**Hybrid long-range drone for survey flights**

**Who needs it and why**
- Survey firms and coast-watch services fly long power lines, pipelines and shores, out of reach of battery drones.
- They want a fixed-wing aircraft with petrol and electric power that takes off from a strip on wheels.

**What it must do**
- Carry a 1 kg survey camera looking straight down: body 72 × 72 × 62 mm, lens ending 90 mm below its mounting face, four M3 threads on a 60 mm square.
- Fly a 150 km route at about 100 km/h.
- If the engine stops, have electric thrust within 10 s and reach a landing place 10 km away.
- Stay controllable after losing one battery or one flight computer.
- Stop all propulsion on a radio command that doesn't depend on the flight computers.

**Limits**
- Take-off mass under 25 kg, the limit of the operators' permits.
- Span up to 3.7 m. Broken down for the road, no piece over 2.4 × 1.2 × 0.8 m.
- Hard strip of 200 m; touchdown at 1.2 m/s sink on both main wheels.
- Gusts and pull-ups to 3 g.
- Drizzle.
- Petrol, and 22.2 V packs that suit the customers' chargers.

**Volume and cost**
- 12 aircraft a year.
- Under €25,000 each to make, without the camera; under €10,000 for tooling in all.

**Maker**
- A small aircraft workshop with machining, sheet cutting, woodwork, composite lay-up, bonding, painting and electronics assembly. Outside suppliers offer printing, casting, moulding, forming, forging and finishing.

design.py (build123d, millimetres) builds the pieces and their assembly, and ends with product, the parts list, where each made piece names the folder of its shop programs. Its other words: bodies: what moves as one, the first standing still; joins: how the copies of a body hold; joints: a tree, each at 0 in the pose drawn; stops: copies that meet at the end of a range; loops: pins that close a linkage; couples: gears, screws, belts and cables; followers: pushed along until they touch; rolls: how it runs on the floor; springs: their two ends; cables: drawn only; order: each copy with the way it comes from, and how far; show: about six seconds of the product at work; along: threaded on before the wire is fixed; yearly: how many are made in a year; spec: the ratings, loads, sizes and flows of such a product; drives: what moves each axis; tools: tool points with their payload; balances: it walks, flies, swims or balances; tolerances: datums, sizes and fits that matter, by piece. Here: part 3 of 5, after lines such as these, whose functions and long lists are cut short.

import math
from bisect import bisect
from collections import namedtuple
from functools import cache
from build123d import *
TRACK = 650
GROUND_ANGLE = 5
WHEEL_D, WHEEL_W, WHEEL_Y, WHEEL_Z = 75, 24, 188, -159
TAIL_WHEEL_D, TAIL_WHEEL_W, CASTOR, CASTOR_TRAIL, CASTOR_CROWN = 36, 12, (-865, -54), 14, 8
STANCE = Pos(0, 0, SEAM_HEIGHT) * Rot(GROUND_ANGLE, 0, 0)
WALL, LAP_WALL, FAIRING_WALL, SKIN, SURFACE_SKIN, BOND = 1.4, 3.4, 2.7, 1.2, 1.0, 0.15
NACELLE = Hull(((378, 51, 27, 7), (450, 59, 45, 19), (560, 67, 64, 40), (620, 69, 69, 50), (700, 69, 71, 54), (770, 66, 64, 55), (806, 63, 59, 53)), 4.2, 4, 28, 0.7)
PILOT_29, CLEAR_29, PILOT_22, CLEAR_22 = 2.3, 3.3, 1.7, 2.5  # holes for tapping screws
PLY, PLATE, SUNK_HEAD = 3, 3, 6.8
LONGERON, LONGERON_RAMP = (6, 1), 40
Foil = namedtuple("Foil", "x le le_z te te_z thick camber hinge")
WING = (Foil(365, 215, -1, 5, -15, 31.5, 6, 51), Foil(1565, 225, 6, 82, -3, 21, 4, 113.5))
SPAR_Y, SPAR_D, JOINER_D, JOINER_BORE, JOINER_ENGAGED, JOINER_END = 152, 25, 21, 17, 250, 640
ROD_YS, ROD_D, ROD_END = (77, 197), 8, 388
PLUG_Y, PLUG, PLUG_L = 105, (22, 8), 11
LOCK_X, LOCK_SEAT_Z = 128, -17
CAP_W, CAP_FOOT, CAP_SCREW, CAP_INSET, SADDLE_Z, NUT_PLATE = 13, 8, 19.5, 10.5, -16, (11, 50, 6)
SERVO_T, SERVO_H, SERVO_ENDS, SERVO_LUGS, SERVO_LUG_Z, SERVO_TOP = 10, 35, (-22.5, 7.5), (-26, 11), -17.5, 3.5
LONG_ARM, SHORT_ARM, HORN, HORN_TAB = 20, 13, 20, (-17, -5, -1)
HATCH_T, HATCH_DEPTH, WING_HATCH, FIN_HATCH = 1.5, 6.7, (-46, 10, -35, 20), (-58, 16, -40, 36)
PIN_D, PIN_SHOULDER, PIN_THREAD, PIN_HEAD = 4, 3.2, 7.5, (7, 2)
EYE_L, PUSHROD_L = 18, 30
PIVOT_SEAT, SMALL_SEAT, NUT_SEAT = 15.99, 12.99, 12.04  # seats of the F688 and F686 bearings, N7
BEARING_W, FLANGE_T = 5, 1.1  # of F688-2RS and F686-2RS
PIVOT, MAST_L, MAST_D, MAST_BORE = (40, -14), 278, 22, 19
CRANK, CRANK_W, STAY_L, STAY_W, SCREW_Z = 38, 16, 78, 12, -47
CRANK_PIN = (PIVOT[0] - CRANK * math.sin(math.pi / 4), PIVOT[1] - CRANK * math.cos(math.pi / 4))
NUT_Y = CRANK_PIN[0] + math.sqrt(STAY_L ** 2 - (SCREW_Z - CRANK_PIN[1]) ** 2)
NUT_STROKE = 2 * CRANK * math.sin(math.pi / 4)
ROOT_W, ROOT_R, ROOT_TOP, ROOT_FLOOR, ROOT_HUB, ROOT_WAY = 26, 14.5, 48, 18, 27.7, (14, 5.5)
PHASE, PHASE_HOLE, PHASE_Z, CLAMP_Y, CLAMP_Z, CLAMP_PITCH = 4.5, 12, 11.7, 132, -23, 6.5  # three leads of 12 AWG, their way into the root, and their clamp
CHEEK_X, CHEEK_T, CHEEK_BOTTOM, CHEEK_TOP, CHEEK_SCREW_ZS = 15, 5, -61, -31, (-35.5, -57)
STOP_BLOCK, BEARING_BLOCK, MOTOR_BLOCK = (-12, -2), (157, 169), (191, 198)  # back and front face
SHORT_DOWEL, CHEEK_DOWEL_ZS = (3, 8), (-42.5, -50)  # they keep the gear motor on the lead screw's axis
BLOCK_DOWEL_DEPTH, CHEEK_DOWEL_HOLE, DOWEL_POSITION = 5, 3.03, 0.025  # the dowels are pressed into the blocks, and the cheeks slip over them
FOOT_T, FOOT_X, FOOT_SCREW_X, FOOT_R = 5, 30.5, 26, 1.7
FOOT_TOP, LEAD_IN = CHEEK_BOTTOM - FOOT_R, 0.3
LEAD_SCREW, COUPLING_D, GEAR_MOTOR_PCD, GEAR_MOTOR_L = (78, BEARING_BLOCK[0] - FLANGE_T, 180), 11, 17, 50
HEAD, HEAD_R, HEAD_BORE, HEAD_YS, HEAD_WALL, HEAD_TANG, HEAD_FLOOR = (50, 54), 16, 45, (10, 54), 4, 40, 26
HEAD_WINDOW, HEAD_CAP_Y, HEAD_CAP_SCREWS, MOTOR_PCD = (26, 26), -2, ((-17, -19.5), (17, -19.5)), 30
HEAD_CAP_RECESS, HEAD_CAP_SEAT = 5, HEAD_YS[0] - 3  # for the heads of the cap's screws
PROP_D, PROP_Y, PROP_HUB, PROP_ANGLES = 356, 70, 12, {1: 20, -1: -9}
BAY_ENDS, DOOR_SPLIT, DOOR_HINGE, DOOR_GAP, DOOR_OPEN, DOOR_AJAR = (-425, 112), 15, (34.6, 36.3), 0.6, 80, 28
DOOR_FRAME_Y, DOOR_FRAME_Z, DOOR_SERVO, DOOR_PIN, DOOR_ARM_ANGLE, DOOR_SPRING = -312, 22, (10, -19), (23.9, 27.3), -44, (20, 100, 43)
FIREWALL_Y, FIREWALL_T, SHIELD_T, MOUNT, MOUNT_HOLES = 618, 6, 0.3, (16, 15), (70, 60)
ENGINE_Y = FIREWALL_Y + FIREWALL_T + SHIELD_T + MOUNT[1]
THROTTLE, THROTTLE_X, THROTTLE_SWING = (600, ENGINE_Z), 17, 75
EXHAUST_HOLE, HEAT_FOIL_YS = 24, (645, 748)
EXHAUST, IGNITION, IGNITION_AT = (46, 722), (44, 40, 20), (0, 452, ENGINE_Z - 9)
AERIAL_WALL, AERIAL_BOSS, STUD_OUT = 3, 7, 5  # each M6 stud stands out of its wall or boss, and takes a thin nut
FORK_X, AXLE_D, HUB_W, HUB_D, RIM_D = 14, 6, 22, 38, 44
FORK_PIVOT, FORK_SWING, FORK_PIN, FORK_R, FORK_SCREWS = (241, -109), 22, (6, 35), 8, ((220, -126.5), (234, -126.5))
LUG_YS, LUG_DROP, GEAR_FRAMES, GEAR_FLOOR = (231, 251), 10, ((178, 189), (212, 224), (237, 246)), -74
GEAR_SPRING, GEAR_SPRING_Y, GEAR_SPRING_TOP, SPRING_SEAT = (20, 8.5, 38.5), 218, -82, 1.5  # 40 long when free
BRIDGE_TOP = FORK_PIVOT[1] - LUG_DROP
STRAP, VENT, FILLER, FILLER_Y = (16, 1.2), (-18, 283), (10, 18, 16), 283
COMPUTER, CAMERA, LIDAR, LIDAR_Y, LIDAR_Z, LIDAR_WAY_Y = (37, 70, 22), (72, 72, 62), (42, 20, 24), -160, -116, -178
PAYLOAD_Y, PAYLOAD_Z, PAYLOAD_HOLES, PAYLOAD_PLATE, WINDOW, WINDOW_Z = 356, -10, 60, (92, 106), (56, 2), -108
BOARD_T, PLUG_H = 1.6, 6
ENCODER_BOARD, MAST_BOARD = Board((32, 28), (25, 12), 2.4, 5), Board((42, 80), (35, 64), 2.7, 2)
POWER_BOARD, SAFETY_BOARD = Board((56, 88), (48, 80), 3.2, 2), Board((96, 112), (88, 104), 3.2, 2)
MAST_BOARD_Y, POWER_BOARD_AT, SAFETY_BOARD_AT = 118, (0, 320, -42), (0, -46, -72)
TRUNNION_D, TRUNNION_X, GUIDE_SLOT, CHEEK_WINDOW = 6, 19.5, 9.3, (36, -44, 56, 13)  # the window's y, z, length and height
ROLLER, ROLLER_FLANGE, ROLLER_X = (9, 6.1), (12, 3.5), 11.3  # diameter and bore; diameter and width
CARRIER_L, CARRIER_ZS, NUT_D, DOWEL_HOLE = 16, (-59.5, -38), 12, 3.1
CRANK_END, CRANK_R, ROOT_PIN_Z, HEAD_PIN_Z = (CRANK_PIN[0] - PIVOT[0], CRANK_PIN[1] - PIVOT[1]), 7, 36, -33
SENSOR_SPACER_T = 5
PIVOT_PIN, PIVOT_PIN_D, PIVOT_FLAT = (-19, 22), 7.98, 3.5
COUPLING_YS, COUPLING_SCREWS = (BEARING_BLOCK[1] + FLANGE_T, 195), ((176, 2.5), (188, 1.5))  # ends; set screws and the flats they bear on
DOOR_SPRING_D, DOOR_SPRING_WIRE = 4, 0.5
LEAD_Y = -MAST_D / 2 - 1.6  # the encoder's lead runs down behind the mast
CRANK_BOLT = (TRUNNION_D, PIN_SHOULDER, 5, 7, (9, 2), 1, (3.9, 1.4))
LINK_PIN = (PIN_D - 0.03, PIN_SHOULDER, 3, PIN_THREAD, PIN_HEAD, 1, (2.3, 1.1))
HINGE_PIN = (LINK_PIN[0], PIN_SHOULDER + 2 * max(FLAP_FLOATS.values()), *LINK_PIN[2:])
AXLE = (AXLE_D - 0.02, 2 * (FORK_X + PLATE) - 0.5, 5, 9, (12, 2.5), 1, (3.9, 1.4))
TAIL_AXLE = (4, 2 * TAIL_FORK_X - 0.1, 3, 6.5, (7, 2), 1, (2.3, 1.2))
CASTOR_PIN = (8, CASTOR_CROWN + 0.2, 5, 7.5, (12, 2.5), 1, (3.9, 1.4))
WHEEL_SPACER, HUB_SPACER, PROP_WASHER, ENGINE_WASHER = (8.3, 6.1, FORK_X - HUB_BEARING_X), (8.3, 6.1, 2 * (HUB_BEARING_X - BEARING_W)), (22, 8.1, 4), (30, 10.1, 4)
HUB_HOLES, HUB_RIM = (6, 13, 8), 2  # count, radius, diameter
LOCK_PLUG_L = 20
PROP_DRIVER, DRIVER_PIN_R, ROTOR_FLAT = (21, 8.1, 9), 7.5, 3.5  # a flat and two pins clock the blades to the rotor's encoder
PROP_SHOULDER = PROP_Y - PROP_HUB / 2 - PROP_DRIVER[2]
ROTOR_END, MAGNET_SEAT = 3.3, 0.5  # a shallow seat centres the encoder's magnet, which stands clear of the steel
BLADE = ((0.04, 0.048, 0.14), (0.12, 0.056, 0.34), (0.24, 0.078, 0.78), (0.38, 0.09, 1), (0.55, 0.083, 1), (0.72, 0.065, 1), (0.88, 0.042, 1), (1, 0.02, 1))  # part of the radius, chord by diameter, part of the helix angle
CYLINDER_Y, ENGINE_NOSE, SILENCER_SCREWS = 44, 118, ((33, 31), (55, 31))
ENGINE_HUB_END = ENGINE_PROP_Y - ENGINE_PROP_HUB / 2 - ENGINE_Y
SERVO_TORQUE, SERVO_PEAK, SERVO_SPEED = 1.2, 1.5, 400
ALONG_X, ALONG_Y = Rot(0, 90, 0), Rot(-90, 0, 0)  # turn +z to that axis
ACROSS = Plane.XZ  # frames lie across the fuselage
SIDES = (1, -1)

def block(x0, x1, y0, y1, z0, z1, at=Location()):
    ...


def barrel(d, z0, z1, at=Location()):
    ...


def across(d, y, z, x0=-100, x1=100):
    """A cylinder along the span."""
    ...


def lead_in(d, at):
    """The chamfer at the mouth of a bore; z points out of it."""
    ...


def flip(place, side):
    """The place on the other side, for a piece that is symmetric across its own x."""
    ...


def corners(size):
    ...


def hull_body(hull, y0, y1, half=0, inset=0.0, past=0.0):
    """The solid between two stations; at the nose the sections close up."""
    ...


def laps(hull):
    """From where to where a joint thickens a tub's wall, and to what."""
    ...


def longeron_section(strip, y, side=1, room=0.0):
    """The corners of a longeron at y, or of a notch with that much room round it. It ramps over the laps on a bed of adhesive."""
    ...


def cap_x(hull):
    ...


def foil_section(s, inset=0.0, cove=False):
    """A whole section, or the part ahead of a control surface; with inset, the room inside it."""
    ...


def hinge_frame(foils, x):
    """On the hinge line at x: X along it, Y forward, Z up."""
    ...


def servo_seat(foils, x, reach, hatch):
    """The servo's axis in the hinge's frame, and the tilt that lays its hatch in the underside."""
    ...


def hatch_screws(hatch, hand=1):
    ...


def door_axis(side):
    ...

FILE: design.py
def make_fork_bridge():
    """Joins the fork's legs above the tyre, seats the spring and meets the lug's two facets."""
    (first, z), (second, _) = FORK_SCREWS
    back, front = GEAR_SPRING_Y - GEAR_SPRING[0] / 2 - 2, LUG_YS[1]
    with BuildPart() as bridge:
        with BuildSketch(Plane.YZ):
            Polygon((back, BRIDGE_TOP), (back, BRIDGE_TOP - 3.5), (first, z - 7), (second + 2, z - 7), (front, BRIDGE_TOP - 4), (front, BRIDGE_TOP), align=None)
        extrude(amount=FORK_X, both=True)
        add([across(4, *at, s * (FORK_X - 8.5), s * FORK_X) for at in FORK_SCREWS for s in SIDES], mode=Mode.SUBTRACT)
        add(barrel(GEAR_SPRING[0] + 0.5, -SPRING_SEAT, 0, Pos(0, GEAR_SPRING_Y, BRIDGE_TOP)), mode=Mode.SUBTRACT)
    return bridge.part


BLOCK_YS = [sum(ys) / 2 for ys in (STOP_BLOCK, BEARING_BLOCK, MOTOR_BLOCK)]
MAST_BOARD_YS = [MAST_BOARD_Y + s * MAST_BOARD.holes[1] / 2 for s in SIDES]


def make_cheek():
    y, z = PIVOT
    with BuildPart() as cheek:
        with BuildSketch(Plane.YZ) as outline:
            Polygon((STOP_BLOCK[0], CHEEK_BOTTOM), (MOTOR_BLOCK[1], CHEEK_BOTTOM), (MOTOR_BLOCK[1], CHEEK_TOP), (y + 28, CHEEK_TOP), (y + 17, z + 12),
                    (y - 17, z + 12), (y - 28, CHEEK_TOP), (STOP_BLOCK[0], CHEEK_TOP), align=None)
            fillet(outline.vertices().filter_by_position(Axis.X, y - 29, y + 29), 6)
            with Locations(CHEEK_WINDOW[:2]):
                SlotOverall(*CHEEK_WINDOW[2:], mode=Mode.SUBTRACT)
            with Locations((NUT_Y + NUT_STROKE / 2, SCREW_Z)):  # guides the carrier's roller
                SlotCenterToCenter(NUT_STROKE + 3, GUIDE_SLOT, mode=Mode.SUBTRACT)
            with Locations(PIVOT):
                Circle(PIVOT_SEAT / 2, mode=Mode.SUBTRACT)
                with Locations(*corners(ENCODER_BOARD.holes)):
                    Circle(1, mode=Mode.SUBTRACT)
            with Locations(*((u, v) for u in BLOCK_YS for v in CHEEK_SCREW_ZS)):
                Circle(1.7, mode=Mode.SUBTRACT)
            with Locations(*((u, v) for u in BLOCK_YS[1:] for v in CHEEK_DOWEL_ZS)):
                Circle(CHEEK_DOWEL_HOLE / 2, mode=Mode.SUBTRACT)
        extrude(amount=CHEEK_T / 2, both=True)
        add([barrel(2.5, -6, 0, Pos(0, CLAMP_Y, CHEEK_TOP)), *(barrel(2.5, 0, 6, Pos(0, u, CHEEK_BOTTOM)) for u in MAST_BOARD_YS)], mode=Mode.SUBTRACT)
        add([lead_in(PIVOT_SEAT, Pos(s * CHEEK_T / 2, *PIVOT) * Rot(0, 90 * s, 0)) for s in SIDES], mode=Mode.SUBTRACT)
    return cheek.part


def cross_block(ys, foot, holes, dowels=()):
    """A block between the cheeks; holes are (x, z, d) through its faces."""
    with BuildPart() as cross:
        with BuildSketch(ACROSS) as outline:
            with Locations((0, FOOT_TOP if foot else CHEEK_BOTTOM)):
                Rectangle(2 * CHEEK_X, CHEEK_TOP - (FOOT_TOP if foot else CHEEK_BOTTOM), align=(Align.CENTER, Align.MIN))
                if foot:
                    Rectangle(2 * FOOT_X, FOOT_T, align=(Align.CENTER, Align.MAX))
            if foot:
                fillet(outline.vertices().sort_by_distance((0, FOOT_TOP, 0))[:2], FOOT_R)
            for x, z, d in holes:
                with Locations((x, z)):
                    Circle(d / 2, mode=Mode.SUBTRACT)
        extrude(amount=(ys[1] - ys[0]) / 2, both=True)
        add([across(3, 0, z, s * (CHEEK_X - 7), s * CHEEK_X) for z in CHEEK_SCREW_ZS for s in SIDES], mode=Mode.SUBTRACT)
        for z in dowels:
            add([across(SHORT_DOWEL[0], 0, z, s * (CHEEK_X - BLOCK_DOWEL_DEPTH), s * CHEEK_X) for s in SIDES], mode=Mode.SUBTRACT)
        add([lead_in(d, Pos(x, s * (ys[1] - ys[0]) / 2, z) * Rot(-90 * s, 0, 0)) for x, z, d in holes if d > 10 for s in SIDES], mode=Mode.SUBTRACT)
        if foot:
            add([barrel(4.5, -80, 0, Pos(s * FOOT_SCREW_X)) for s in SIDES], mode=Mode.SUBTRACT)
    return cross.part


GEAR_MOTOR_HOLES = [(x, SCREW_Z + z) for x, z in corners([GEAR_MOTOR_PCD / math.sqrt(2)] * 2)]


def make_stop_block():
    return cross_block(STOP_BLOCK, True, [(0, CRANK_PIN[1], 4)])


def make_bearing_block():
    return cross_block(BEARING_BLOCK, False, [(0, SCREW_Z, SMALL_SEAT)], CHEEK_DOWEL_ZS)


def make_motor_block():
    return cross_block(MOTOR_BLOCK, True, [(0, SCREW_Z, 12), *((x, z, 2.7) for x, z in GEAR_MOTOR_HOLES)], CHEEK_DOWEL_ZS)


def make_nut_carrier():
    """Its trunnions take the stays on the screw's axis, so that the screw is not bent."""
    bottom, top = CARRIER_ZS
    with BuildPart() as carrier:
        with BuildSketch(Plane.YZ):
            with Locations((0, SCREW_Z)):
                Circle(TRUNNION_D / 2)
        extrude(amount=TRUNNION_X, both=True)
        chamfer(carrier.edges().filter_by(GeomType.CIRCLE), LEAD_IN)
        with BuildSketch(ACROSS):
            with Locations((0, bottom)):
                Rectangle(CRANK_W, top - bottom, align=(Align.CENTER, Align.MIN))
        extrude(amount=CARRIER_L / 2, both=True)
        seat = Pos(0, CARRIER_L / 2, SCREW_Z) * ALONG_Y
        add([barrel(NUT_SEAT, -CARRIER_L, 0, seat), lead_in(NUT_SEAT, seat), barrel(6.1, bottom, bottom + 3)], mode=Mode.SUBTRACT)
    return carrier.part


def root_outline():
    Circle(ROOT_R)
    Rectangle(2 * ROOT_R, ROOT_TOP, align=(Align.CENTER, Align.MIN))


def make_mast_root():
    """The socket for the mast, on the pivot, with the crank below it."""
    with BuildPart() as root:
        with BuildSketch(Plane.YZ) as web:
            root_outline()
            SlotCenterPoint((CRANK_END[0] / 2, CRANK_END[1] / 2), (0, 0), 2 * CRANK_R)
            fillet([v for v in web.vertices() if abs(math.hypot(v.X, v.Y) - ROOT_R) < 0.01 and v.Y < -1], 7)
        extrude(amount=CRANK_W / 2, both=True)
        with BuildSketch(Plane.YZ):
            root_outline()
        extrude(amount=ROOT_W / 2, both=True)
        add(across(10.5, 0, 0, -ROOT_HUB / 2, ROOT_HUB / 2))
        add([across(8, 0, 0), across(CRANK_BOLT[2], *CRANK_END), across(DOWEL_HOLE, 0, ROOT_PIN_Z), barrel(MAST_D + 0.1, ROOT_FLOOR, ROOT_TOP), barrel(*ROOT_WAY, ROOT_FLOOR)], mode=Mode.SUBTRACT)
        add([barrel(PHASE_HOLE, 0, 20, Pos(0, 0, PHASE_Z) * ALONG_Y), barrel(4, -20, 0, ALONG_Y)], mode=Mode.SUBTRACT)  # way for the phases, and the set screw
        add([lead_in(MAST_D + 0.1, Pos(0, 0, ROOT_TOP)), *(lead_in(8, Rot(0, 90 * s, 0) * Pos(0, 0, ROOT_HUB / 2)) for s in SIDES)], mode=Mode.SUBTRACT)
    return root.part


MOTOR_HOLES = corners([MOTOR_PCD / math.sqrt(2)] * 2)  # four M4 on a 30 circle


def make_motor_head():
    """The silver head round the motor, with a window in each side and the mast's socket below."""
    back, front = HEAD_YS
    w, h = HEAD
    corner, foot = Vector(w / 2 - HEAD_R, HEAD_R - h / 2), Vector(13.5, -HEAD_TANG)
    reach = foot - corner
    turn = math.atan2(reach.Y, reach.X) + math.acos(HEAD_R / reach.length)
    x, z = corner.X + HEAD_R * math.cos(turn), corner.Y + HEAD_R * math.sin(turn)
    with BuildPart() as head:
        with BuildSketch(ACROSS.offset(-front)):
            RectangleRounded(w, h, HEAD_R)
        extrude(amount=front - back)
        with BuildSketch(ACROSS.offset(-front)):
            Polygon((x, z), (-x, z), (-foot.X, foot.Y), (foot.X, foot.Y), align=None)
        extrude(amount=2 * (front - PIVOT[0]))
        add([barrel(HEAD_BORE, back, front - HEAD_WALL, ALONG_Y), barrel(14, back, front, ALONG_Y), *(barrel(4.5, back, front, Pos(u, 0, v) * ALONG_Y) for u, v in MOTOR_HOLES)], mode=Mode.SUBTRACT)
        with BuildSketch(Plane.YZ):
            with Locations((back + 5 + HEAD_WINDOW[0] / 2, 0)):
                RectangleRounded(*HEAD_WINDOW, 3.5)
        extrude(amount=w, both=True, mode=Mode.SUBTRACT)
        add([barrel(MAST_D + 0.1, -HEAD_TANG, -HEAD_FLOOR, Pos(0, PIVOT[0])), barrel(MAST_BORE, -HEAD_FLOOR, -15, Pos(0, PIVOT[0])), across(DOWEL_HOLE, PIVOT[0], HEAD_PIN_Z)], mode=Mode.SUBTRACT)
        add([barrel(2.5, back, back + 6, Pos(u, 0, v) * ALONG_Y) for u, v in HEAD_CAP_SCREWS], mode=Mode.SUBTRACT)
        add([lead_in(HEAD_BORE, Pos(0, back) * Rot(90, 0, 0)), lead_in(MAST_D + 0.1, Pos(0, PIVOT[0], -HEAD_TANG) * Rot(180, 0, 0))], mode=Mode.SUBTRACT)
    return head.part


def make_head_cap():
    back, joint = HEAD_CAP_Y, HEAD_YS[0]
    with BuildPart() as cap:
        for y, less in ((joint, 0), (back + 5, 3), (back, 9)):
            with BuildSketch(ACROSS.offset(-y)):
                RectangleRounded(HEAD[0] - less, HEAD[1] - less, HEAD_R - less / 4)
        loft()
        add(barrel(HEAD_BORE - 0.3, joint, joint + 1.5, ALONG_Y))
        add([barrel(40, back + 6, joint + 2, ALONG_Y), barrel(19, back, joint, ALONG_Y), *(barrel(PILOT_22, back, joint, Pos(u, 0, v) * ALONG_Y) for u, v in corners(ENCODER_BOARD.holes))], mode=Mode.SUBTRACT)
        add([barrel(2.8, back, joint, Pos(u, 0, v) * ALONG_Y) for u, v in HEAD_CAP_SCREWS], mode=Mode.SUBTRACT)
        with BuildSketch(ACROSS.offset(-back)):  # the screws' recesses open to the corners, and leave no feather edge
            for u, v in HEAD_CAP_SCREWS:
                SlotCenterPoint((u + math.copysign(HEAD_CAP_RECESS, u), v - HEAD_CAP_RECESS), (u, v), HEAD_CAP_RECESS)
        extrude(amount=back - HEAD_CAP_SEAT, mode=Mode.SUBTRACT)
    return cap.part


def make_sensor_spacer():
    with BuildPart() as spacer:
        with BuildSketch():
            RectangleRounded(ENCODER_BOARD.size[0], 24, 3)
            Circle(9.5, mode=Mode.SUBTRACT)
            with Locations(*corners(ENCODER_BOARD.holes)):
                Circle(1.2, mode=Mode.SUBTRACT)
        extrude(amount=SENSOR_SPACER_T)
    return spacer.part

def make_lead_clamp():
    """Bridges the cheeks. The phases snap into it, and rise from it in the loop that the mast's fold draws on."""
    screw_x, half = CHEEK_X + CHEEK_T / 2, 4
    with BuildPart() as clamp:
        with BuildSketch(ACROSS):
            with Locations((0, CHEEK_TOP)):
                Rectangle(2 * screw_x + 6, PLATE, align=(Align.CENTER, Align.MIN))
                Rectangle(24, CLAMP_Z - CHEEK_TOP + 4, align=(Align.CENTER, Align.MIN))
            with Locations(*((k * CLAMP_PITCH, CLAMP_Z) for k in (-1, 0, 1))):
                Circle(PHASE / 2, mode=Mode.SUBTRACT)
                Rectangle(0.75 * PHASE, 5, align=(Align.CENTER, Align.MIN), mode=Mode.SUBTRACT)
        extrude(amount=half, both=True)
        add([barrel(2.8, CHEEK_TOP, 0, Pos(s * screw_x)) for s in SIDES], mode=Mode.SUBTRACT)
    return clamp.part


# ======== Turned pieces
def turned(outline):
    """Revolves (radius, z) points about z."""
    with BuildSketch(Plane.XZ) as half:
        Polygon(*outline, align=None)
    revolve(half.sketch, Axis.Z)


def slotted_pin(d, shoulder, thread, thread_l, head, slot, relief):
    """A shoulder pin; z = 0 is the end of its shoulder."""
    top = shoulder + head[1]
    with BuildPart() as pin:
        turned([(0, -thread_l), (thread / 2 - 0.4, -thread_l), (thread / 2, 0.4 - thread_l), (thread / 2, -relief[1]), (relief[0] / 2, -relief[1]), (relief[0] / 2, 0),
                (d / 2, 0), (d / 2, shoulder), (head[0] / 2, shoulder), (head[0] / 2, top - 0.4), (head[0] / 2 - 0.4, top), (0, top)])
        add(block(-slot / 2, slot / 2, -10, 10, top - slot, top), mode=Mode.SUBTRACT)
    return pin.part


def make_link_pin():
    return slotted_pin(*LINK_PIN)


def make_hinge_pin():
    return slotted_pin(*HINGE_PIN)


def make_crank_bolt():
    return slotted_pin(*CRANK_BOLT)


def make_guide_roller():
    (d, bore), (flange, wide), length = ROLLER, ROLLER_FLANGE, TRUNNION_X - ROLLER_X
    with BuildPart() as roller:
        turned([(bore / 2, 0), (flange / 2, 0), (flange / 2, wide), (d / 2, wide), (d / 2, length - LEAD_IN), (d / 2 - LEAD_IN, length), (bore / 2, length)])
    return roller.part


def make_axle():
    return slotted_pin(*AXLE)


def make_tail_axle():
    return slotted_pin(*TAIL_AXLE)


def make_castor_pin():
    return slotted_pin(*CASTOR_PIN)


def collar(outer, bore, length, edge=0.3):
    with BuildPart() as ring:
        turned([(bore / 2, 0), (outer / 2, 0), (outer / 2, length - edge), (outer / 2 - edge, length), (bore / 2, length)])
    return ring.part


def make_wheel_spacer():
    return collar(*WHEEL_SPACER)


def make_hub_spacer():
    return collar(*HUB_SPACER)


def make_prop_washer():
    return collar(*PROP_WASHER, 1)


def make_prop_driver():
    outer, _, length = PROP_DRIVER
    with BuildPart() as driver:
        add(collar(*PROP_DRIVER))
        add([barrel(4, 0, outer, Pos(0, 0, length / 2) * Rot(90, 0, 0)), *(barrel(SHORT_DOWEL[0], length - 5, length, Pos(s * DRIVER_PIN_R)) for s in SIDES)], mode=Mode.SUBTRACT)
    return driver.part


def make_engine_washer():
    return collar(*ENGINE_WASHER, 1)


def make_wheel_hub():
    half, seat = HUB_W / 2, SMALL_SEAT / 2
    with BuildPart() as hub:
        turned([(seat, LEAD_IN - half), (seat + LEAD_IN, -half), (RIM_D / 2, -half), (RIM_D / 2, HUB_RIM - half), (HUB_D / 2, HUB_RIM - half), (HUB_D / 2, half - HUB_RIM), (RIM_D / 2, half - HUB_RIM),
                (RIM_D / 2, half), (seat + LEAD_IN, half), (seat, half - LEAD_IN)])
        with PolarLocations(HUB_HOLES[1], HUB_HOLES[0]):
            Hole(HUB_HOLES[2] / 2)
    return hub.part


def make_pivot_pin():
    a, b = PIVOT_PIN
    with BuildPart() as pin:
        turned([(0, a), (PIVOT_PIN_D / 2 - 0.5, a), (PIVOT_PIN_D / 2, a + 0.5), (PIVOT_PIN_D / 2, b), (3.05, b), (3.05, b - 3), (0, b - 3)])  # the pocket takes the sensor's magnet
        add(block(-5, 5, -5, -PIVOT_FLAT, -4, 4), mode=Mode.SUBTRACT)
    return pin.part


def make_coupling():
    a, b = (y - COUPLING_YS[0] for y in COUPLING_YS)
    deep = LEAD_SCREW[2] + 1 - COUPLING_YS[0]
    with BuildPart() as coupling:
        turned([(3, a), (4.1, a), (COUPLING_D / 2, a + 1.4), (COUPLING_D / 2, b), (2, b), (2, deep), (3, deep)])
        add([barrel(3, 0, 8, Pos(0, 0, y - COUPLING_YS[0]) * Rot(90, 0, 0)) for y, _ in COUPLING_SCREWS], mode=Mode.SUBTRACT)
    return coupling.part


def make_lock_plug():
    r, half = JOINER_BORE / 2 - 0.05, LOCK_PLUG_L / 2
    with BuildPart() as plug:
        turned([(0, -half), (r, -half), (r, half - 0.5), (r - 0.5, half), (0, half)])
        add(across(4, 0, 0), mode=Mode.SUBTRACT)
    return plug.part


def door_post(angle):
    """Where a mast door's spring post stands at that opening."""
    return (door_axis(1) * Rot(0, 0, angle) * door_axis(1).inverse() * Pos(*DOOR_SPRING)).position


DOOR_SPRING_L = round(2 * door_post(DOOR_AJAR).X - 4.5, 1)


def make_door_spring():
    with BuildPart() as spring:
        with BuildSketch():
            Circle(DOOR_SPRING_D / 2)
            Circle(DOOR_SPRING_D / 2 - DOOR_SPRING_WIRE, mode=Mode.SUBTRACT)
        extrude(amount=DOOR_SPRING_L)
    return spring.part


# ======== Circuit boards
def bare_board(board):
    with BuildPart() as pcb:
        with BuildSketch():
            RectangleRounded(*board.size, board.corner)
            with Locations(*corners(board.holes)):
                Circle(board.hole_d / 2, mode=Mode.SUBTRACT)
        extrude(amount=BOARD_T)
    return pcb.part


def make_encoder_board():
    return bare_board(ENCODER_BOARD)


def make_mast_driver():
    return bare_board(MAST_BOARD)


def make_power_board():
    return bare_board(POWER_BOARD)


def make_safety_monitor():
    return bare_board(SAFETY_BOARD)


# ======== Bought pieces
def hex_socket(af, z0, z1):
    with BuildSketch(Plane.XY.offset(z0)) as socket:
        RegularPolygon(af / 2, 6, major_radius=False)
    extrude(socket.sketch, amount=z1 - z0, mode=Mode.SUBTRACT)


KEYS = {2: 1.5, 2.5: 2, 3: 2.5, 4: 3, 5: 4}


def cap_screw(d, length):
    head = {2: 3.8, 2.5: 4.5, 3: 5.5, 4: 7, 5: 8.5}[d] / 2
    with BuildPart() as screw:
        turned([(0, -length), (0.38 * d, -length), (d / 2, 0.12 * d - length), (d / 2, 0), (head, 0), (head, 0.9 * d), (head - 0.08 * d, d), (0, d)])
        hex_socket(KEYS[d], 0.45 * d, d)
    return screw.part


def button_screw(d, length):
    head, high = 0.95 * d, 0.55 * d
    with BuildPart() as screw:
        turned([(0, -length), (0.38 * d, -length), (d / 2, 0.12 * d - length), (d / 2, 0), (head, 0), (head, 0.15 * high), (0.9 * head, 0.4 * high), (0.45 * head, high), (0, high)])
        hex_socket({3: 2, 4: 2.5}[d], 0.35 * high, high)
    return screw.part


def sunk_screw():
    with BuildPart() as screw:
        turned([(0, -8), (1.2, -8), (1.5, -7.7), (1.5, -1.86), (3.36, 0), (0, 0)])
        hex_socket(2, -1.2, 0)
    return screw.part


def tapping_screw(d, length):
    head, high = 0.95 * d, 0.83 * d
    with BuildPart() as screw:
        turned([(0, -length), (0.1 * d, -length), (d / 2, 0.8 * d - length), (d / 2, 0), (head, 0), (head, 0.58 * high), (0.65 * head, high), (0, high)])
        add([block(-a * d, a * d, -b * d, b * d, 0.5 * high, high) for a, b in ((0.45, 0.1), (0.1, 0.45))], mode=Mode.SUBTRACT)
    return screw.part


def set_screw(d, length, socket=True):
    with BuildPart() as screw:
        turned([(0, -length), (0.38 * d, -length), (d / 2, 0.12 * d - length), (d / 2, 0), (0, 0)])
        if socket:
            hex_socket(d / 2, -0.39 * length, 0)
    return screw.part


def nut(d, af, high, insert=0):
    with BuildPart() as hexagon:
        with BuildSketch():
            RegularPolygon(af / 2, 6, major_radius=False)
        extrude(amount=high)
        if insert:
            turned([(0, high), (0.47 * af, high), (0.4 * af, insert), (0, insert)])
        Hole(d / 2)
    return hexagon.part


def dowel(d, length):
    with BuildPart() as pin:
        turned([(0, 0), (0.4 * d, 0), (d / 2, 0.1 * d), (d / 2, length - 0.1 * d), (0.4 * d, length), (0, length)])
    return pin.part


def tube(outer, bore, z0, z1, cuts=()):
    with BuildPart() as length:
        with BuildSketch(Plane.XY.offset(z0)):
            Circle(outer / 2)
            if bore:
                Circle(bore / 2, mode=Mode.SUBTRACT)
        extrude(amount=z1 - z0)
        if cuts:
            add(cuts, mode=Mode.SUBTRACT)
    return length.part


def make_centre_spar():
    half = WING[0].x
    return tube(SPAR_D, JOINER_D, -half, half, [across(4.5, 0, s * LOCK_X, 0, 20) for s in SIDES])


def longeron(strip, side=1):
    """As it lies in the tubs."""
    kinks = [y + t * run for y0, y1, _ in laps(strip.hull) for y, t in ((y0, -1), (y1, 1)) for run in (0, LONGERON_RAMP)]
    even = [y for y in range(strip.back + 30, strip.front - 15, 30) if all(abs(y - kink) > 8 for kink in kinks)]
    stations = sorted([strip.back, strip.front, *even, *(y for y in kinks if strip.back < y < strip.front)])
    with BuildPart() as length:
        add(Solid.make_loft([Wire.make_polygon(longeron_section(strip, y, side)) for y in stations], ruled=True))
    return length.part


def make_wing_joiner():
    r, start = JOINER_D / 2 - 0.05, WING[0].x - JOINER_ENGAGED
    with BuildPart() as joiner:
        turned([(JOINER_BORE / 2, start), (r - 1, start), (r, start + 3), (r, JOINER_END), (JOINER_BORE / 2, JOINER_END)])
        add(across(4.5, 0, LOCK_X, 0, 20), mode=Mode.SUBTRACT)
    return joiner.part


def make_incidence_rod():
    """Its tapered ends find the root rib's holes from 2 off."""
    r = ROD_D / 2
    with BuildPart() as rod:
        turned([(0, -ROD_END), (r - 2, -ROD_END), (r, 6 - ROD_END), (r, ROD_END - 6), (r - 2, ROD_END), (0, ROD_END)])
    return rod.part


def make_mast_tube():
    return tube(MAST_D, MAST_BORE, ROOT_FLOOR, MAST_L - HEAD_FLOOR, [across(DOWEL_HOLE, 0, z) for z in (ROOT_PIN_Z, MAST_L + HEAD_PIN_Z)])


def bearing_ring(bore, outside, flange, inner):
    """One ring of a flanged ball bearing; the flange lies on z = 0."""
    race = (bore + (outside - bore) / 3) / 2
    with BuildPart() as ring:
        if inner:
            turned([(bore / 2, 0), (race, 0), (race, 1.8), (race + 0.8, 1.8), (race + 0.8, 3.2), (race, 3.2), (race, BEARING_W), (bore / 2, BEARING_W)])
        else:
            turned([(race + 0.2, 0.2), (outside / 2 - 1, 0.2), (outside / 2 - 1, 0), (flange / 2, 0), (flange / 2, FLANGE_T), (outside / 2, FLANGE_T), (outside / 2, BEARING_W), (race + 0.2, BEARING_W - 0.2),
                    (race + 0.2, 3.25), (race + 0.85, 3.25), (race + 0.85, 1.75), (race + 0.2, 1.75)])
    return ring.part


def make_servo_case():
    back, front = SERVO_ENDS
    with BuildPart() as case:
        with BuildSketch():
            with Locations((0, (back + front) / 2)):
                RectangleRounded(SERVO_T, front - back, 1)
        extrude(amount=-SERVO_H)
        with BuildSketch(Plane.YZ):
            with Locations((sum(SERVO_LUGS) / 2, SERVO_LUG_Z)):
                SlotCenterToCenter(SERVO_LUGS[1] - SERVO_LUGS[0], 7)
        extrude(amount=1, both=True)
        add([barrel(5.1, -7, 0), block(-2.4, 2.4, -12, -2, -SERVO_H, 2 - SERVO_H), *(across(2.4, y, SERVO_LUG_Z) for y in SERVO_LUGS)], mode=Mode.SUBTRACT)
    return case.part


def lever(holes, reach):
    """A splined output with its arm, tapped M3."""
    with BuildPart() as arm:
        with BuildSketch(Plane.XY.offset(SERVO_TOP - PLATE / 2)):
            Circle(4.4)
            Polygon((4.3, 0), (3.2, LONG_ARM), (-3.2, LONG_ARM), (-4.3, 0), align=None)
            with Locations((0, LONG_ARM)):
                Circle(3.3)
            with Locations(*((0, r) for r in holes)):
                Circle(1.5, mode=Mode.SUBTRACT)
        extrude(amount=PLATE)
        add([barrel(5, -reach, SERVO_TOP), barrel(7, 0.1, SERVO_TOP)])
    return arm.part


def make_rod_eye():
    with BuildPart() as eye:
        with BuildSketch():
            Circle(4)
            Rectangle(4.4, 10, align=(Align.CENTER, Align.MIN))
            Circle(PIN_D / 2, mode=Mode.SUBTRACT)
        extrude(amount=PLATE / 2, both=True)
        add(barrel(5, EYE_L / 2 - 0.8, EYE_L, ALONG_Y))
        add(barrel(3, EYE_L / 2 - 0.5, EYE_L, ALONG_Y), mode=Mode.SUBTRACT)
    return eye.part


def make_gear_motor():
    with BuildPart() as motor:
        turned([(0, -GEAR_MOTOR_L), (10.9, -GEAR_MOTOR_L), (10.9, -18), (11, -18), (11, 0), (5.97, 0), (5.97, 2), (2.05, 2), (2.05, -8), (0, -8)])
        add([barrel(2.5, -4, 0, Pos(x, z - SCREW_Z)) for x, z in GEAR_MOTOR_HOLES], mode=Mode.SUBTRACT)
    return motor.part


def make_gear_motor_shaft():
    return tube(4, 0, -7.9, 12, [block(-3, 3, 1.5, 3, 4, 12)])


def make_lead_screw():
    start, shoulder, end = LEAD_SCREW
    with BuildPart() as screw:
        turned([(0, start), (3.2, start), (4, start + 0.8), (4, shoulder), (3, shoulder), (3, end), (0, end)])
        add(block(-4, 4, -4, -2.5, end - 8, end), mode=Mode.SUBTRACT)
    return screw.part


def make_lead_nut():
    half = CARRIER_L / 2
    with BuildPart() as bronze:
        turned([(4.05, -half), (NUT_D / 2, -half), (NUT_D / 2, half), (7.5, half), (7.5, half + 1.5), (4.05, half + 1.5)])
    return bronze.part


def grommet(bore, hole, wall, lip, inner_lip=True):
    """Lines a hole in a wall that lies below z = 0."""
    back = [(hole / 2 + lip, -wall), (hole / 2 + lip, -wall - 1), (bore / 2, -wall - 1)] if inner_lip else [(bore / 2, -wall)]
    with BuildPart() as liner:
        turned([(bore / 2, 1), (hole / 2 + lip, 1), (hole / 2 + lip, 0), (hole / 2, 0), (hole / 2, -wall), *back])
    return liner.part


def make_filler():
    d, length, flange = FILLER
    with BuildPart() as valve:
        turned([(2.5, -1), (flange / 2 - 0.6, -1), (flange / 2, 0), (d / 2, 0), (d / 2, length), (0, length), (0, 8), (2.5, 8)])
    return valve.part


def heat_foil(half, x, z):
    """Lines the nacelle's cover or its tub beside the silencer, outboard of x and beyond z."""
    back, front = HEAT_FOIL_YS
    with BuildPart() as foil:
        add(hull_body(NACELLE, back, front, half, WALL + BOND))
        add(hull_body(NACELLE, back - 1, front + 1, half, WALL + BOND + 0.5, 1), mode=Mode.SUBTRACT)
        add(block(x, 80, back, front, z, half * 80), mode=Mode.INTERSECT)
    return foil.part


def make_stator():
    front = HEAD_YS[1] - HEAD_WALL
    with BuildPart() as stator:
        turned([(5.05, 17), (17.5, 17), (17.5, 40), (8, 40), (8, 44), (19, 44), (19, front), (6.97, front), (6.97, front + 2), (5.05, front + 2)])  # the spigot centres it in the head
        add([barrel(4, front - 5, front, Pos(x, y)) for x, y in MOTOR_HOLES], mode=Mode.SUBTRACT)
    return stator.part


def make_rotor():
    with BuildPart() as rotor:
        turned([(0, ROTOR_END), (3.05, ROTOR_END), (3.05, ROTOR_END - MAGNET_SEAT), (4, ROTOR_END - MAGNET_SEAT), (4, 12), (19, 12), (21, 14), (21, 41), (18, 41), (18, 16.8), (5, 16.8), (5, PROP_SHOULDER),
                (4, PROP_SHOULDER), (4, 91), (0, 91)])
        add(block(-4, 4, -5, -ROTOR_FLAT, PROP_SHOULDER + 1.5, PROP_SHOULDER + PROP_DRIVER[2] - 1.5), mode=Mode.SUBTRACT)
    return rotor.part


def propeller(d, pitch, hub, bore, pinned=False):
    """Two twisted blades along z on a hub about y, turning to the right."""
    sections, upright = [], Location(Plane((0, 0, 0), x_dir=(0, 0, 1), z_dir=(0, 1, 0)))
    for part, chord, share in BLADE:
        c, thick = chord * d, max(hub * 0.55 * (1 - part) ** 2.5, 0.6)
        twist = share * math.degrees(math.atan(pitch / (math.pi * part * d)))
        sections.append(upright * Rot(twist, 0, 0) * foil_section(Foil(part * d / 2, 0.48 * c, 0, -0.52 * c, 0, thick, 0.02 * c, 0)))
    blade = Solid.make_loft(sections)
    with BuildPart() as prop:
        add([barrel(0.068 * d, -hub / 2, hub / 2, ALONG_Y), blade, Rot(0, 180, 0) * blade])
        add(barrel(bore + 0.05, -hub, hub, ALONG_Y), mode=Mode.SUBTRACT)
        if pinned:
            add([barrel(DOWEL_HOLE, -hub, 5 - hub / 2, Pos(s * DRIVER_PIN_R) * ALONG_Y) for s in SIDES], mode=Mode.SUBTRACT)
    return prop.part


PLUG_CAP, PLUG_CAP_L = Pos(0, CYLINDER_Y, 52) * Rot(80, 0, 0), 42


def make_engine():
    """Crankcase, finned cylinder, plug cap and rear carburettor; its origin is on the mounting face."""
    carb = THROTTLE[0] - ENGINE_Y
    with BuildPart() as engine:
        with BuildSketch(ACROSS):
            for x, z in corners(MOUNT_HOLES):
                SlotCenterPoint((x / 2, z / 2), (0, 0), 14)
            with Locations(*corners(MOUNT_HOLES)):  # four M5 on 70 x 60
                Circle(2.75, mode=Mode.SUBTRACT)
        extrude(amount=-5)
        add([barrel(48, 0, 72, ALONG_Y), barrel(30, 72, ENGINE_NOSE, ALONG_Y), barrel(24, carb - 18, 0, ALONG_Y), across(12, carb, 0, 0, THROTTLE_X - SERVO_TOP)])
        add([barrel(38, 10, 68.5, Pos(0, CYLINDER_Y)), *(barrel(56, z, z + 1.5, Pos(0, CYLINDER_Y)) for z in range(42, 68, 5)), block(10, 29, 27, 61, 24, 38)])
        add(barrel(14, 0, PLUG_CAP_L, PLUG_CAP))
        add([barrel(15.1, 30, ENGINE_NOSE, ALONG_Y), barrel(12, carb - 18, carb - 8, ALONG_Y), across(5.1, carb, 0, 0, 20), *(across(4, y, z, 20, 29) for y, z in SILENCER_SCREWS)], mode=Mode.SUBTRACT)
    return engine.part


def make_crankshaft():
    with BuildPart() as shaft:
        turned([(0, 30.2), (7.5, 30.2), (7.5, ENGINE_NOSE + 0.2), (13, ENGINE_NOSE + 0.2), (13, ENGINE_HUB_END - 10), (16, ENGINE_HUB_END - 6), (16, ENGINE_HUB_END),
                (5, ENGINE_HUB_END), (5, ENGINE_HUB_END + 34), (0, ENGINE_HUB_END + 34)])
    return shaft.part


def make_silencer():
    x, y = EXHAUST[0], EXHAUST[1] - ENGINE_Y
    with BuildPart() as silencer:
        add(barrel(30, 16, 98, Pos(x, 0, 27) * ALONG_Y))
        fillet(silencer.edges().filter_by(GeomType.CIRCLE), 6)
        add([block(29, 40, 27, 61, 24, 38), barrel(12, -60, 20, Pos(x, y)), barrel(4, 40, 56, Pos(x - 8, y - 14)), barrel(4, 30, 42, Pos(x - 8, y - 14))])
        add([barrel(10, -60, 20, Pos(x, y)), *(across(d, v, z, x0, 70) for v, z in SILENCER_SCREWS for d, x0 in ((4.4, 20), (8, 52)))], mode=Mode.SUBTRACT)
    return silencer.part


def buffer(size, d, stud, deep):
    """A rubber mount with a stud below and a tapped hole above."""
    with BuildPart() as mount:
        turned([(0, -stud), (d / 2, -stud), (d / 2, 0), (size[0] / 2, 0), (size[0] / 2, size[1]), (d / 2, size[1]), (d / 2, size[1] - deep), (0, size[1] - deep)])
    return mount.part


def make_tyre():
    bead = HUB_W / 2 - HUB_RIM
    with BuildPart() as tyre:
        with BuildSketch(Plane.XZ) as half:
            Polygon((HUB_D / 2, -bead), (RIM_D / 2 + 0.2, -bead), (RIM_D / 2 + 1.5, -WHEEL_W / 2), (WHEEL_D / 2, -WHEEL_W / 2), (WHEEL_D / 2, WHEEL_W / 2),
                    (RIM_D / 2 + 1.5, WHEEL_W / 2), (RIM_D / 2 + 0.2, bead), (HUB_D / 2, bead), align=None)
            fillet(half.vertices().group_by(Axis.X)[-1], 11)
        revolve(axis=Axis.Z)
    return tyre.part


def make_tail_wheel():
    with BuildPart() as wheel:
        Cylinder(TAIL_WHEEL_D / 2, TAIL_WHEEL_W)
        fillet(wheel.edges().filter_by(GeomType.CIRCLE), 5)
        add(barrel(8, -TAIL_WHEEL_W / 2 - 0.3, TAIL_WHEEL_W / 2 + 0.3))
        Hole(2.08)
    return wheel.part


def case(size, radius=2, extras=()):
    """A unit in a plain case that stands on z = 0."""
    with BuildPart() as unit:
        Box(*size, align=(Align.CENTER, Align.CENTER, Align.MIN))
        fillet(unit.edges().filter_by(Axis.Y), radius)
        if extras:
            add(extras)
    return unit.part


def strap(width, height, radius):
    """A hook-and-loop band round a unit and the tray under it."""
    wide, thick = STRAP
    with BuildPart() as band:
        with BuildSketch(ACROSS) as loop:
            with Locations((0, -PLY)):
                Rectangle(width, height + PLY, align=(Align.CENTER, Align.MIN))
            fillet(loop.vertices().group_by(Axis.Y)[-1], radius)
            inside = loop.face()
            offset(amount=thick)
            add(inside, mode=Mode.SUBTRACT)
        extrude(amount=wide / 2, both=True)
    return band.part


def make_camera():
    with BuildPart() as camera:
        Box(*CAMERA, align=(Align.CENTER, Align.CENTER, Align.MAX))
        fillet(camera.edges().filter_by(Axis.Z), 5)
        add(barrel(46, -90, -60))
        add([barrel(38, -90, -88), *(barrel(3, -7, 0, Pos(x, y)) for x, y in corners((PAYLOAD_HOLES, PAYLOAD_HOLES)))], mode=Mode.SUBTRACT)
    return camera.part


def rod_aerial(d, tip_d, length, wall):
    stud = wall + STUD_OUT
    with BuildPart() as aerial:
        turned([(0, -stud), (3, -stud), (3, 0), (d / 2, 0), (d / 2, 0.55 * length), (tip_d / 2, 0.75 * length), (tip_d / 2, length - 1), (tip_d / 2 - 1, length), (0, length)])
    return aerial.part


def make_probe_cap():
    with BuildPart() as cap:
        turned([(2.96, 0), (6, 0), (8.5, 4), (8.5, 11), (6, 14), (0, 14), (0, 6), (2.96, 6)])
    return cap.part


def make_cable_tie():
    with BuildPart() as tie:
        with BuildSketch():
            Circle(MAST_D / 2 + 1)
            with Locations((0, LEAD_Y)):
                Circle(2.7)
            with Locations((MAST_D / 2 + 2, 0)):
                Rectangle(4, 5)
            Circle(MAST_D / 2, mode=Mode.SUBTRACT)
            with Locations((0, LEAD_Y)):
                Circle(1.7, mode=Mode.SUBTRACT)
        extrude(amount=4)
    return tie.part


def make_wing_socket():
    with BuildPart() as socket:
        add(block(-PLUG_L, 0, -PLUG[0] / 2, PLUG[0] / 2, -PLUG[1] / 2, PLUG[1] / 2))
        add(block(-7, 0, -9.2, 9.2, -2.2, 2.2).cut(block(-8, 1, 7, 10, 1, 3)), mode=Mode.SUBTRACT)  # keyed at one corner
    return socket.part


def make_wing_plug():
    with BuildPart() as plug:
        add([block(0, PLUG_L, -PLUG[0] / 2, PLUG[0] / 2, -PLUG[1] / 2, PLUG[1] / 2), block(-6.5, 0, -9, 9, -2, 2)])
        add(block(-8, 0, 6.8, 10, 0.8, 3), mode=Mode.SUBTRACT)
    return plug.part


# ======== Where each copy goes, what holds it and in which order
PLACES, BODIES, JOINS, JOINTS, LOOPS, COUPLES, STOPS, FOLLOWERS, SPRINGS, DRIVES, WHEELS = {}, {"airframe": []}, *([] for _ in range(9))
UP, DOWN, FORE, AFT = Vector(0, 0, 1), Vector(0, 0, -1), Vector(0, 1, 0), Vector(0, -1, 0)
HAND, SERVO_LEADS = {1: "right", -1: "left"}, {}


def point(place):
    return [round(v, 3) for v in (STANCE * place).position]


def heading(way):
    return [round(v, 5) for v in Vector(way).rotate(Axis.X, GROUND_ANGLE).normalized()]


def axis_of(place, local=(0, 0, 1)):
    return (place * Pos(*local)).position - place.position


def put(piece, place=Location(), body="airframe"):
    PLACES.setdefault(piece, []).append(STANCE * place)
    name = f"{piece}-{len(PLACES[piece])}"
    BODIES.setdefault(body, []).append(name)
    return name


def step(steps, copies, way=None, travel=0, **more):
    """A way is one direction with its travel, or a list of straight moves."""
    if isinstance(way, list):
        more["path"] = [[round(v, 3) for v in move.rotate(Axis.X, GROUND_ANGLE)] for move in way]
    elif way:
        more.update({"from": heading(way), "travel": travel})
    steps.append({"put": copies, **more})


def fit(steps, piece, place=Location(), way=None, travel=0, body="airframe", glue=(), press=()):
    """Places one copy, and lists its step and its joins."""
    name = put(piece, place, body)
    step(steps, [name], way, travel)
    JOINS.extend([name, other, how] for how, others in (("glue", glue), ("press", press)) for other in others)
    return name


def drive_in(steps, piece, places, travel=25, body="airframe", press=()):
    """Screws, pins and inserts, each along its own axis; those that point alike go in together."""
    batches = {}
    for place in places:
        batches.setdefault(tuple(round(v, 5) for v in axis_of(place)), []).append(put(piece, place, body))
    for way, copies in batches.items():
        step(steps, copies, way, travel)
        JOINS.extend([name, other, "press"] for name in copies for other in press)
    return [name for copies in batches.values() for name in copies]


def bring(steps, name, group, way, travel=0):
    """What was built on the bench goes in as one."""
    steps.append({"group": name, "steps": group})
    step(steps, ["@" + name], way, travel)


def hinge(name, on, place, local, span=None, **more):
    JOINTS.append({"name": name, "type": "hinge", "on": on, "moves": name, "at": point(place), "axis": heading(axis_of(place, local)), **({"range": span} if span else {}), **more})


def bearing(steps, size, place, housing, body, travel=12):
    outer, inner = put(f"{size} outer ring", place, housing[1]), put(f"{size} inner ring", place, body)
    step(steps, [outer, inner], -axis_of(place), travel)
    JOINS.append([outer, housing[0], "press"])
    return inner


def servo(steps, name, at, axis, tilt, angle, way=(0, 0, 1)):
    """A servo on its two posts; at() turns a place in the linkage's plane into one on the aircraft."""
    seat = Pos(0, *axis) * Rot(tilt, 0, 0)
    pair = [put("Servo", at(seat * Pos(-SERVO_TOP) * ALONG_X)), put("Servo arm", at(Pos(-SERVO_TOP, *axis) * Rot(angle, 0, 0) * ALONG_X), f"{name} servo")]
    step(steps, pair, axis_of(at(seat), way), 50)
    drive_in(steps, "Small screw", [at(seat * Pos(SERVO_LUG_Z - SERVO_TOP, lug, 1)) for lug in SERVO_LUGS], 12)
    SERVO_LEADS[name] = [at(seat * Pos(-SERVO_TOP - SERVO_H - out, -7, 1)) for out in (-2, 11)]
    return pair


def link_pins(steps, places, body, piece="Link pin"):
    """Screwed through an arm or a horn, and locked by a nut behind it."""
    drive_in(steps, piece, places, 18, body)
    drive_in(steps, "Lock nut M3", [place * Pos(0, 0, -PLATE) * Rot(180, 0, 0) for place in places], 8, body)


def pushrod(steps, name, at, axis, angle, arm, horn, later=None):
    """The rod from a servo's arm to a horn, with its eyes and pins."""
    crank = (axis[0] + arm * math.cos(math.radians(angle)), axis[1] + arm * math.sin(math.radians(angle)))
    slope = math.degrees(math.atan2(horn[1] - crank[1], horn[0] - crank[0]))
    line = Pos(PLATE + 0.1, *crank) * Rot(slope, 0, 0)
    length, rod, body = math.dist(crank, horn), [], f"{name} rod"
    fit(rod, "Pushrod", at(line * Pos(0, (length + PUSHROD_L) / 2) * ALONG_Y), body=body)
    for end in (line, line * Pos(0, length) * Rot(180, 0, 0)):
        fit(rod, "Nut M3", at(end * Pos(0, EYE_L) * ALONG_Y * Rot(0, 0, 90)), -axis_of(at(end), (0, 1, 0)), 15, body)  # jams the eye
        fit(rod, "Rod eye", at(end * ALONG_X), -axis_of(at(end), (0, 1, 0)), 15, body)
    pins = [at(Pos(PLATE / 2, *spot) * ALONG_X) for spot in (crank, horn)]
    bring(steps, body, rod, axis_of(pins[0]), 10)
    link_pins(steps, pins[:1], f"{name} servo")
    if later is None:
        link_pins(steps, pins[1:], name)
    else:
        fit(later, "Link pin", pins[1], [FORE * 380, UP * 60], body=name)
    hinge(f"{name} servo", "airframe", at(Pos(0, *axis)), (1, 0, 0))
    hinge(body, f"{name} servo", at(Pos(0, *crank)), (1, 0, 0))
    LOOPS.append({"between": [body, name], "at": point(at(Pos(0, *horn))), "axis": heading(axis_of(at(Pos()), (1, 0, 0)))})


def servo_drive(name, pair, ratio):
    DRIVES.append({"joint": name, "by": pair, "rated": round(SERVO_TORQUE * ratio, 2), "peak": round(SERVO_PEAK * ratio, 2), "speed": round(SERVO_SPEED / ratio)})


def hatch_servo(steps, name, base, side, hand, foils, x, reach, hatch, arm, horn, angle=-90, ratio=1.0):
    """A servo on its hatch, screwed into the underside of a flying surface, and its pushrod."""
    frame = base * hinge_frame(foils, x)
    at = lambda local: flip(frame * flip(local, hand), side)
    axis, tilt = servo_seat(foils, x, reach, hatch)
    seat, module = Pos(0, *axis) * Rot(tilt, 0, 0), []
    fit(module, "Fin hatch" if hatch is FIN_HATCH else f"Servo hatch {HAND[side]}", at(seat))
    pair = servo(module, name, at, axis, tilt, angle)
    bring(steps, f"{name} hatch", module, -axis_of(at(seat)), 40)
    drive_in(steps, "Small screw", [at(seat * Pos(u, v, -HATCH_DEPTH) * Rot(180, 0, 0)) for u, v in hatch_screws(hatch)], 12)
    pushrod(steps, name, at, axis, angle, arm, horn)
    servo_drive(name, pair, ratio)


def hinged_surface(steps, name, piece, place, base, side, foils, ends, horn_x, span, lugs, way=-1):
    """A surface with its horn, offered up to the bushed lugs, and the rod that hinges it; lugs gives each one's piece by its station."""
    at, bench = lambda x: flip(base * hinge_frame(foils, x), side), []
    for x, host in lugs.items():
        fit(steps, "Hinge bush", at(x) * ALONG_X, axis_of(at(x) * ALONG_X), 8, glue=[host])
    surface = fit(bench, piece, place, body=name)
    fit(bench, "Horn", at(horn_x), -axis_of(at(horn_x)), 20, name, glue=[surface])
    bring(steps, name, bench, -axis_of(at(horn_x), (0, 1, 0)), 30)
    rod = flip(base * hinge_frame(foils, ends[0]) * ALONG_X, side)
    fit(steps, f"{piece.split()[0]} hinge rod", rod, axis_of(rod) * way, ends[1] - ends[0] + 10, name, glue=[surface])
    hinge(name, "airframe", at(horn_x), (1, 0, 0), span)

def mast_unit(side):
    """Cheeks, lead screw drive, mast and motor, as they are built and cycled on the bench."""
    home, hand, steps = Pos(side * TRACK / 2), HAND[side], []
    mast, screw, slide, stay, prop = (f"{hand} {part}" for part in ("mast", "lead screw", "nut", "stays", "propeller"))
    pivot = home * Pos(0, *PIVOT)
    on_screw = lambda y: home * Pos(0, y, SCREW_Z) * ALONG_Y
    backward = Rot(90, 0, 0)

    # The mast with its motor
    arm, pod, top = [], [], home * Pos(0, 0, PIVOT[1] + MAST_L)
    root = fit(arm, "Mast root", pivot, body=mast)
    fit(arm, "Cable bush", pivot * Pos(0, ROOT_R, PHASE_Z) * ALONG_Y, FORE, 15, mast, glue=[root])
    post = fit(arm, "Mast tube", pivot, UP, 50, mast, glue=[root])
    tie = put(f"Cable tie {hand}", pivot * Pos(0, 0, MAST_L - (64 if side < 0 else 78)), mast)
    step(arm, [tie], in_place="tied")
    JOINS.append([tie, post, "tie"])
    head, shaft = fit(pod, "Motor head", top, body=mast), top * Rot(0, PROP_ANGLES[side], 0) * ALONG_Y
    motor = [put("Motor stator", top * ALONG_Y, mast), put("Motor rotor", shaft, prop)]
    step(pod, motor, AFT, 100)
    drive_in(pod, "Button screw M4x8", [top * Pos(x, HEAD_YS[1], z) * ALONG_Y for x, z in MOTOR_HOLES], body=mast)
    driver = fit(pod, "Prop driver", shaft * Pos(0, 0, PROP_SHOULDER), FORE, 45, prop)
    drive_in(pod, "Set screw M4x6", [shaft * Pos(0, -ROTOR_FLAT - 6, PROP_SHOULDER + PROP_DRIVER[2] / 2) * backward], 12, prop)
    drive_in(pod, "Short dowel", [shaft * Pos(s * DRIVER_PIN_R, 0, PROP_SHOULDER + PROP_DRIVER[2] - SHORT_DOWEL[1] / 2) for s in SIDES], 10, prop, press=[driver])
    fit(pod, "Angle magnet", top * Pos(0, ROTOR_END) * backward, AFT, 20, prop, glue=[motor[1]])
    fit(pod, "Head cap", top, AFT, 25, mast)
    drive_in(pod, "Cap screw M2.5x8", [top * Pos(x, HEAD_CAP_SEAT, z) * backward for x, z in HEAD_CAP_SCREWS], body=mast)
    fit(pod, "Encoder board", top * Pos(0, HEAD_CAP_Y) * backward, AFT, 15, mast)
    drive_in(pod, "Small screw", [top * Pos(x, HEAD_CAP_Y - BOARD_T, z) * backward for x, z in corners(ENCODER_BOARD.holes)], 12, mast)
    bring(arm, f"{hand} motor", pod, UP, 30)
    JOINS.append([head, post, "glue"])
    for z, holder in ((ROOT_PIN_Z, root), (MAST_L + HEAD_PIN_Z, head)):
        fit(arm, "Dowel", pivot * Pos(-13, 0, z) * ALONG_X, (1, 0, 0), 35, mast, glue=[holder])

    # The lead screw in its bearings
    drive, carriage = [], []
    bearing_block = fit(drive, "Bearing block", home * Pos(0, BLOCK_YS[1]))
    dowels = lambda y: [home * Pos(s * (CHEEK_X - SHORT_DOWEL[1] / 2), y, z) * Rot(0, s * 90, 0) for s in SIDES for z in CHEEK_DOWEL_ZS]
    drive_in(drive, "Short dowel", dowels(BLOCK_YS[1]), 10, press=[bearing_block])
    rear = bearing(drive, "Small bearing", on_screw(BEARING_BLOCK[0] - FLANGE_T), (bearing_block, "airframe"), screw)
    spindle = fit(drive, "Lead screw", on_screw(0), AFT, 40, screw, press=[rear])  # a sleeve backs the inner ring through the empty front seat
    front = bearing(drive, "Small bearing", on_screw(BEARING_BLOCK[1] + FLANGE_T) * Rot(180, 0, 0), (bearing_block, "airframe"), screw, 20)
    JOINS.append([front, spindle, "press"])  # pressed on both rings at once, with the screw's end and the block on the anvil
    fit(drive, "Coupling", on_screw(COUPLING_YS[0]), FORE, 25, screw)
    drive_in(drive, "Set screw M3x3", [home * Pos(0, COUPLING_SCREWS[0][0], SCREW_Z + COUPLING_SCREWS[0][1] + 3)], 10, screw)
    carrier = fit(carriage, "Nut carrier", home * Pos(0, NUT_Y), body=slide)
    lead_nut = fit(carriage, "Lead nut", on_screw(NUT_Y), FORE, 25, slide, glue=[carrier])
    fit(carriage, "Magnet", home * Pos(0, NUT_Y, CARRIER_ZS[0]), DOWN, 10, slide, glue=[carrier])
    bring(drive, f"{hand} carrier", carriage, AFT, 30)
    geared = []
    motor_block = fit(geared, "Motor block", home * Pos(0, BLOCK_YS[2]))
    drive_in(geared, "Short dowel", dowels(BLOCK_YS[2]), 10, press=[motor_block])
    shaft_place = on_screw(MOTOR_BLOCK[1]) * Rot(180, 0, 0)
    gear_motor = [put("Gear motor", shaft_place), put("Gear motor shaft", shaft_place, screw)]
    step(geared, gear_motor, FORE, 25)
    drive_in(geared, "Cap screw M2.5x10", [home * Pos(x, MOTOR_BLOCK[0], z) * backward for x, z in GEAR_MOTOR_HOLES], 15)
    bring(drive, f"{hand} gear motor", geared, FORE, 25)
    drive_in(drive, "Set screw M3x3", [home * Pos(0, COUPLING_SCREWS[1][0], SCREW_Z + COUPLING_SCREWS[1][1] + 3)], 10, screw)

    # The stays join the two, and the cheeks close over them
    steps += drive
    stay_line = home * Pos(0, *CRANK_PIN) * Rot(math.degrees(math.atan2(SCREW_Z - CRANK_PIN[1], NUT_Y - CRANK_PIN[0])), 0, 0)
    for s in SIDES:
        fit(steps, "Stay", stay_line * Pos(s * (CRANK_W + PLATE + 0.2) / 2), (s, 0, 0), 20, stay)
        drive_in(steps, "Guide roller", [stay_line * Pos(s * ROLLER_X, STAY_L) * Rot(0, s * 90, 0)], 15, slide)
    bring(steps, mast, arm, UP, 40)
    drive_in(steps, "Crank bolt", [stay_line * Pos(s * CRANK_W / 2) * Rot(0, s * 90, 0) for s in SIDES], 15, mast)
    rings = []
    for s in SIDES:
        plate = []
        cheek = fit(plate, "Cheek", home * Pos(s * (CHEEK_X + CHEEK_T / 2)))
        rings.append(bearing(plate, "Pivot bearing", pivot * Pos(s * (CHEEK_X - FLANGE_T)) * Rot(0, s * 90, 0), (cheek, "airframe"), mast))
        bring(steps, f"{hand} cheek {HAND[s]}", plate, (s, 0, 0), 30)
        drive_in(steps, "Button screw M3x10", [home * Pos(s * (CHEEK_X + CHEEK_T), y, z) * Rot(0, s * 90, 0) for y in BLOCK_YS[1:] for z in CHEEK_SCREW_ZS], 15)
    pin = fit(steps, "Pivot pin", pivot * Rot(0, 90, 0), (1, 0, 0), 55, mast, glue=rings)
    drive_in(steps, "Set screw M4x10", [pivot * Pos(0, -PIVOT_FLAT - 10) * backward], 15, mast)
    fit(steps, "Angle magnet", pivot * Pos(PIVOT_PIN[1] - 3) * ALONG_X, (1, 0, 0), 10, mast, glue=[pin])
    fit(steps, "Stop block", home * Pos(0, BLOCK_YS[0]), AFT, 30)
    drive_in(steps, "Button screw M3x10", [home * Pos(s * (CHEEK_X + CHEEK_T), BLOCK_YS[0], z) * Rot(0, s * 90, 0) for s in SIDES for z in CHEEK_SCREW_ZS], 15)
    stop, = drive_in(steps, "Stop screw", [home * Pos(0, CRANK_PIN[0] - CRANK_R - 25, CRANK_PIN[1]) * backward], 35)
    drive_in(steps, "Nut M4", [home * Pos(0, STOP_BLOCK[0], CRANK_PIN[1]) * backward], 15)
    sensor = pivot * Pos(CHEEK_X + CHEEK_T) * Location(Plane.YZ)
    fit(steps, "Sensor spacer", sensor, (1, 0, 0), 15)
    fit(steps, "Encoder board", sensor * Pos(0, 0, SENSOR_SPACER_T), (1, 0, 0), 15)
    drive_in(steps, "Cap screw M2x10", [sensor * Pos(x, y, SENSOR_SPACER_T + BOARD_T) for x, y in corners(ENCODER_BOARD.holes)], 15)
    fit(steps, "Lead clamp", home * Pos(0, CLAMP_Y), UP, 20)
    drive_in(steps, "Cap screw M2.5x8", [home * Pos(s * (CHEEK_X + CHEEK_T / 2), CLAMP_Y, CHEEK_TOP + PLATE) for s in SIDES], 15)
    board = home * Pos(0, MAST_BOARD_Y, CHEEK_BOTTOM) * Rot(0, 180, 0)
    fit(steps, "Mast driver", board, DOWN, 20)
    drive_in(steps, "Cap screw M2.5x6", [board * Pos(x, y, BOARD_T) for x, y in corners(MAST_BOARD.holes)], 15)

    doors = {f"{hand} bay door {HAND[s]}": s * DOOR_OPEN for s in SIDES}
    hinge(mast, "airframe", pivot, (1, 0, 0), [0, 90], after={prop: -PROP_ANGLES[side], **doors})
    hinge(prop, mast, top, (0, 1, 0))
    hinge(stay, mast, stay_line, (1, 0, 0))
    JOINTS.append({"name": slide, "type": "slide", "on": "airframe", "moves": slide, "at": point(on_screw(NUT_Y)), "axis": heading(FORE), "range": [0, NUT_STROKE]})
    hinge(screw, "airframe", on_screw(BLOCK_YS[1]), (0, 0, 1))
    LOOPS.append({"between": [stay, slide], "at": point(home * Pos(0, NUT_Y, SCREW_Z)), "axis": [1, 0, 0]})
    COUPLES.append({"follows": screw, "drive": slide, "ratio": -360 / 2, "between": [spindle, lead_nut], "unit": True})
    STOPS.append({"joint": mast, "at": 0, "between": [root, stop]})
    DRIVES.append({"joint": mast, "by": gear_motor, "rated": 4, "peak": 8, "speed": 22, "brake": True})  # the brake is the self-locking screw
    DRIVES.append({"joint": prop, "by": motor, "rated": 1.2, "peak": 1.8, "speed": 48000})
    return steps, post


def bonded_tubs(steps, kind, home):
    mid = fit(steps, f"{kind} mid tub", home)
    return mid, *(fit(steps, f"{kind} {end} tub", home, UP, 150, glue=[mid]) for end in ("bow", "aft"))


def nut_plates(steps, hull, home, tub):
    for s in SIDES:
        fit(steps, "Nut plate", home * Pos(s * cap_x(hull), SPAR_Y, SADDLE_Z - NUT_PLATE[2]), [Vector(-s * 20, 0, 0), UP * 50], glue=[tub])


def bond_longerons(steps, names, home, tubs):
    """Slid in from the open tail end through the frames' notches."""
    for name in names:
        strip = put(name, home)
        step(steps, [strip], in_place="threaded")
        JOINS.extend([strip, tub, "glue"] for tub in tubs)
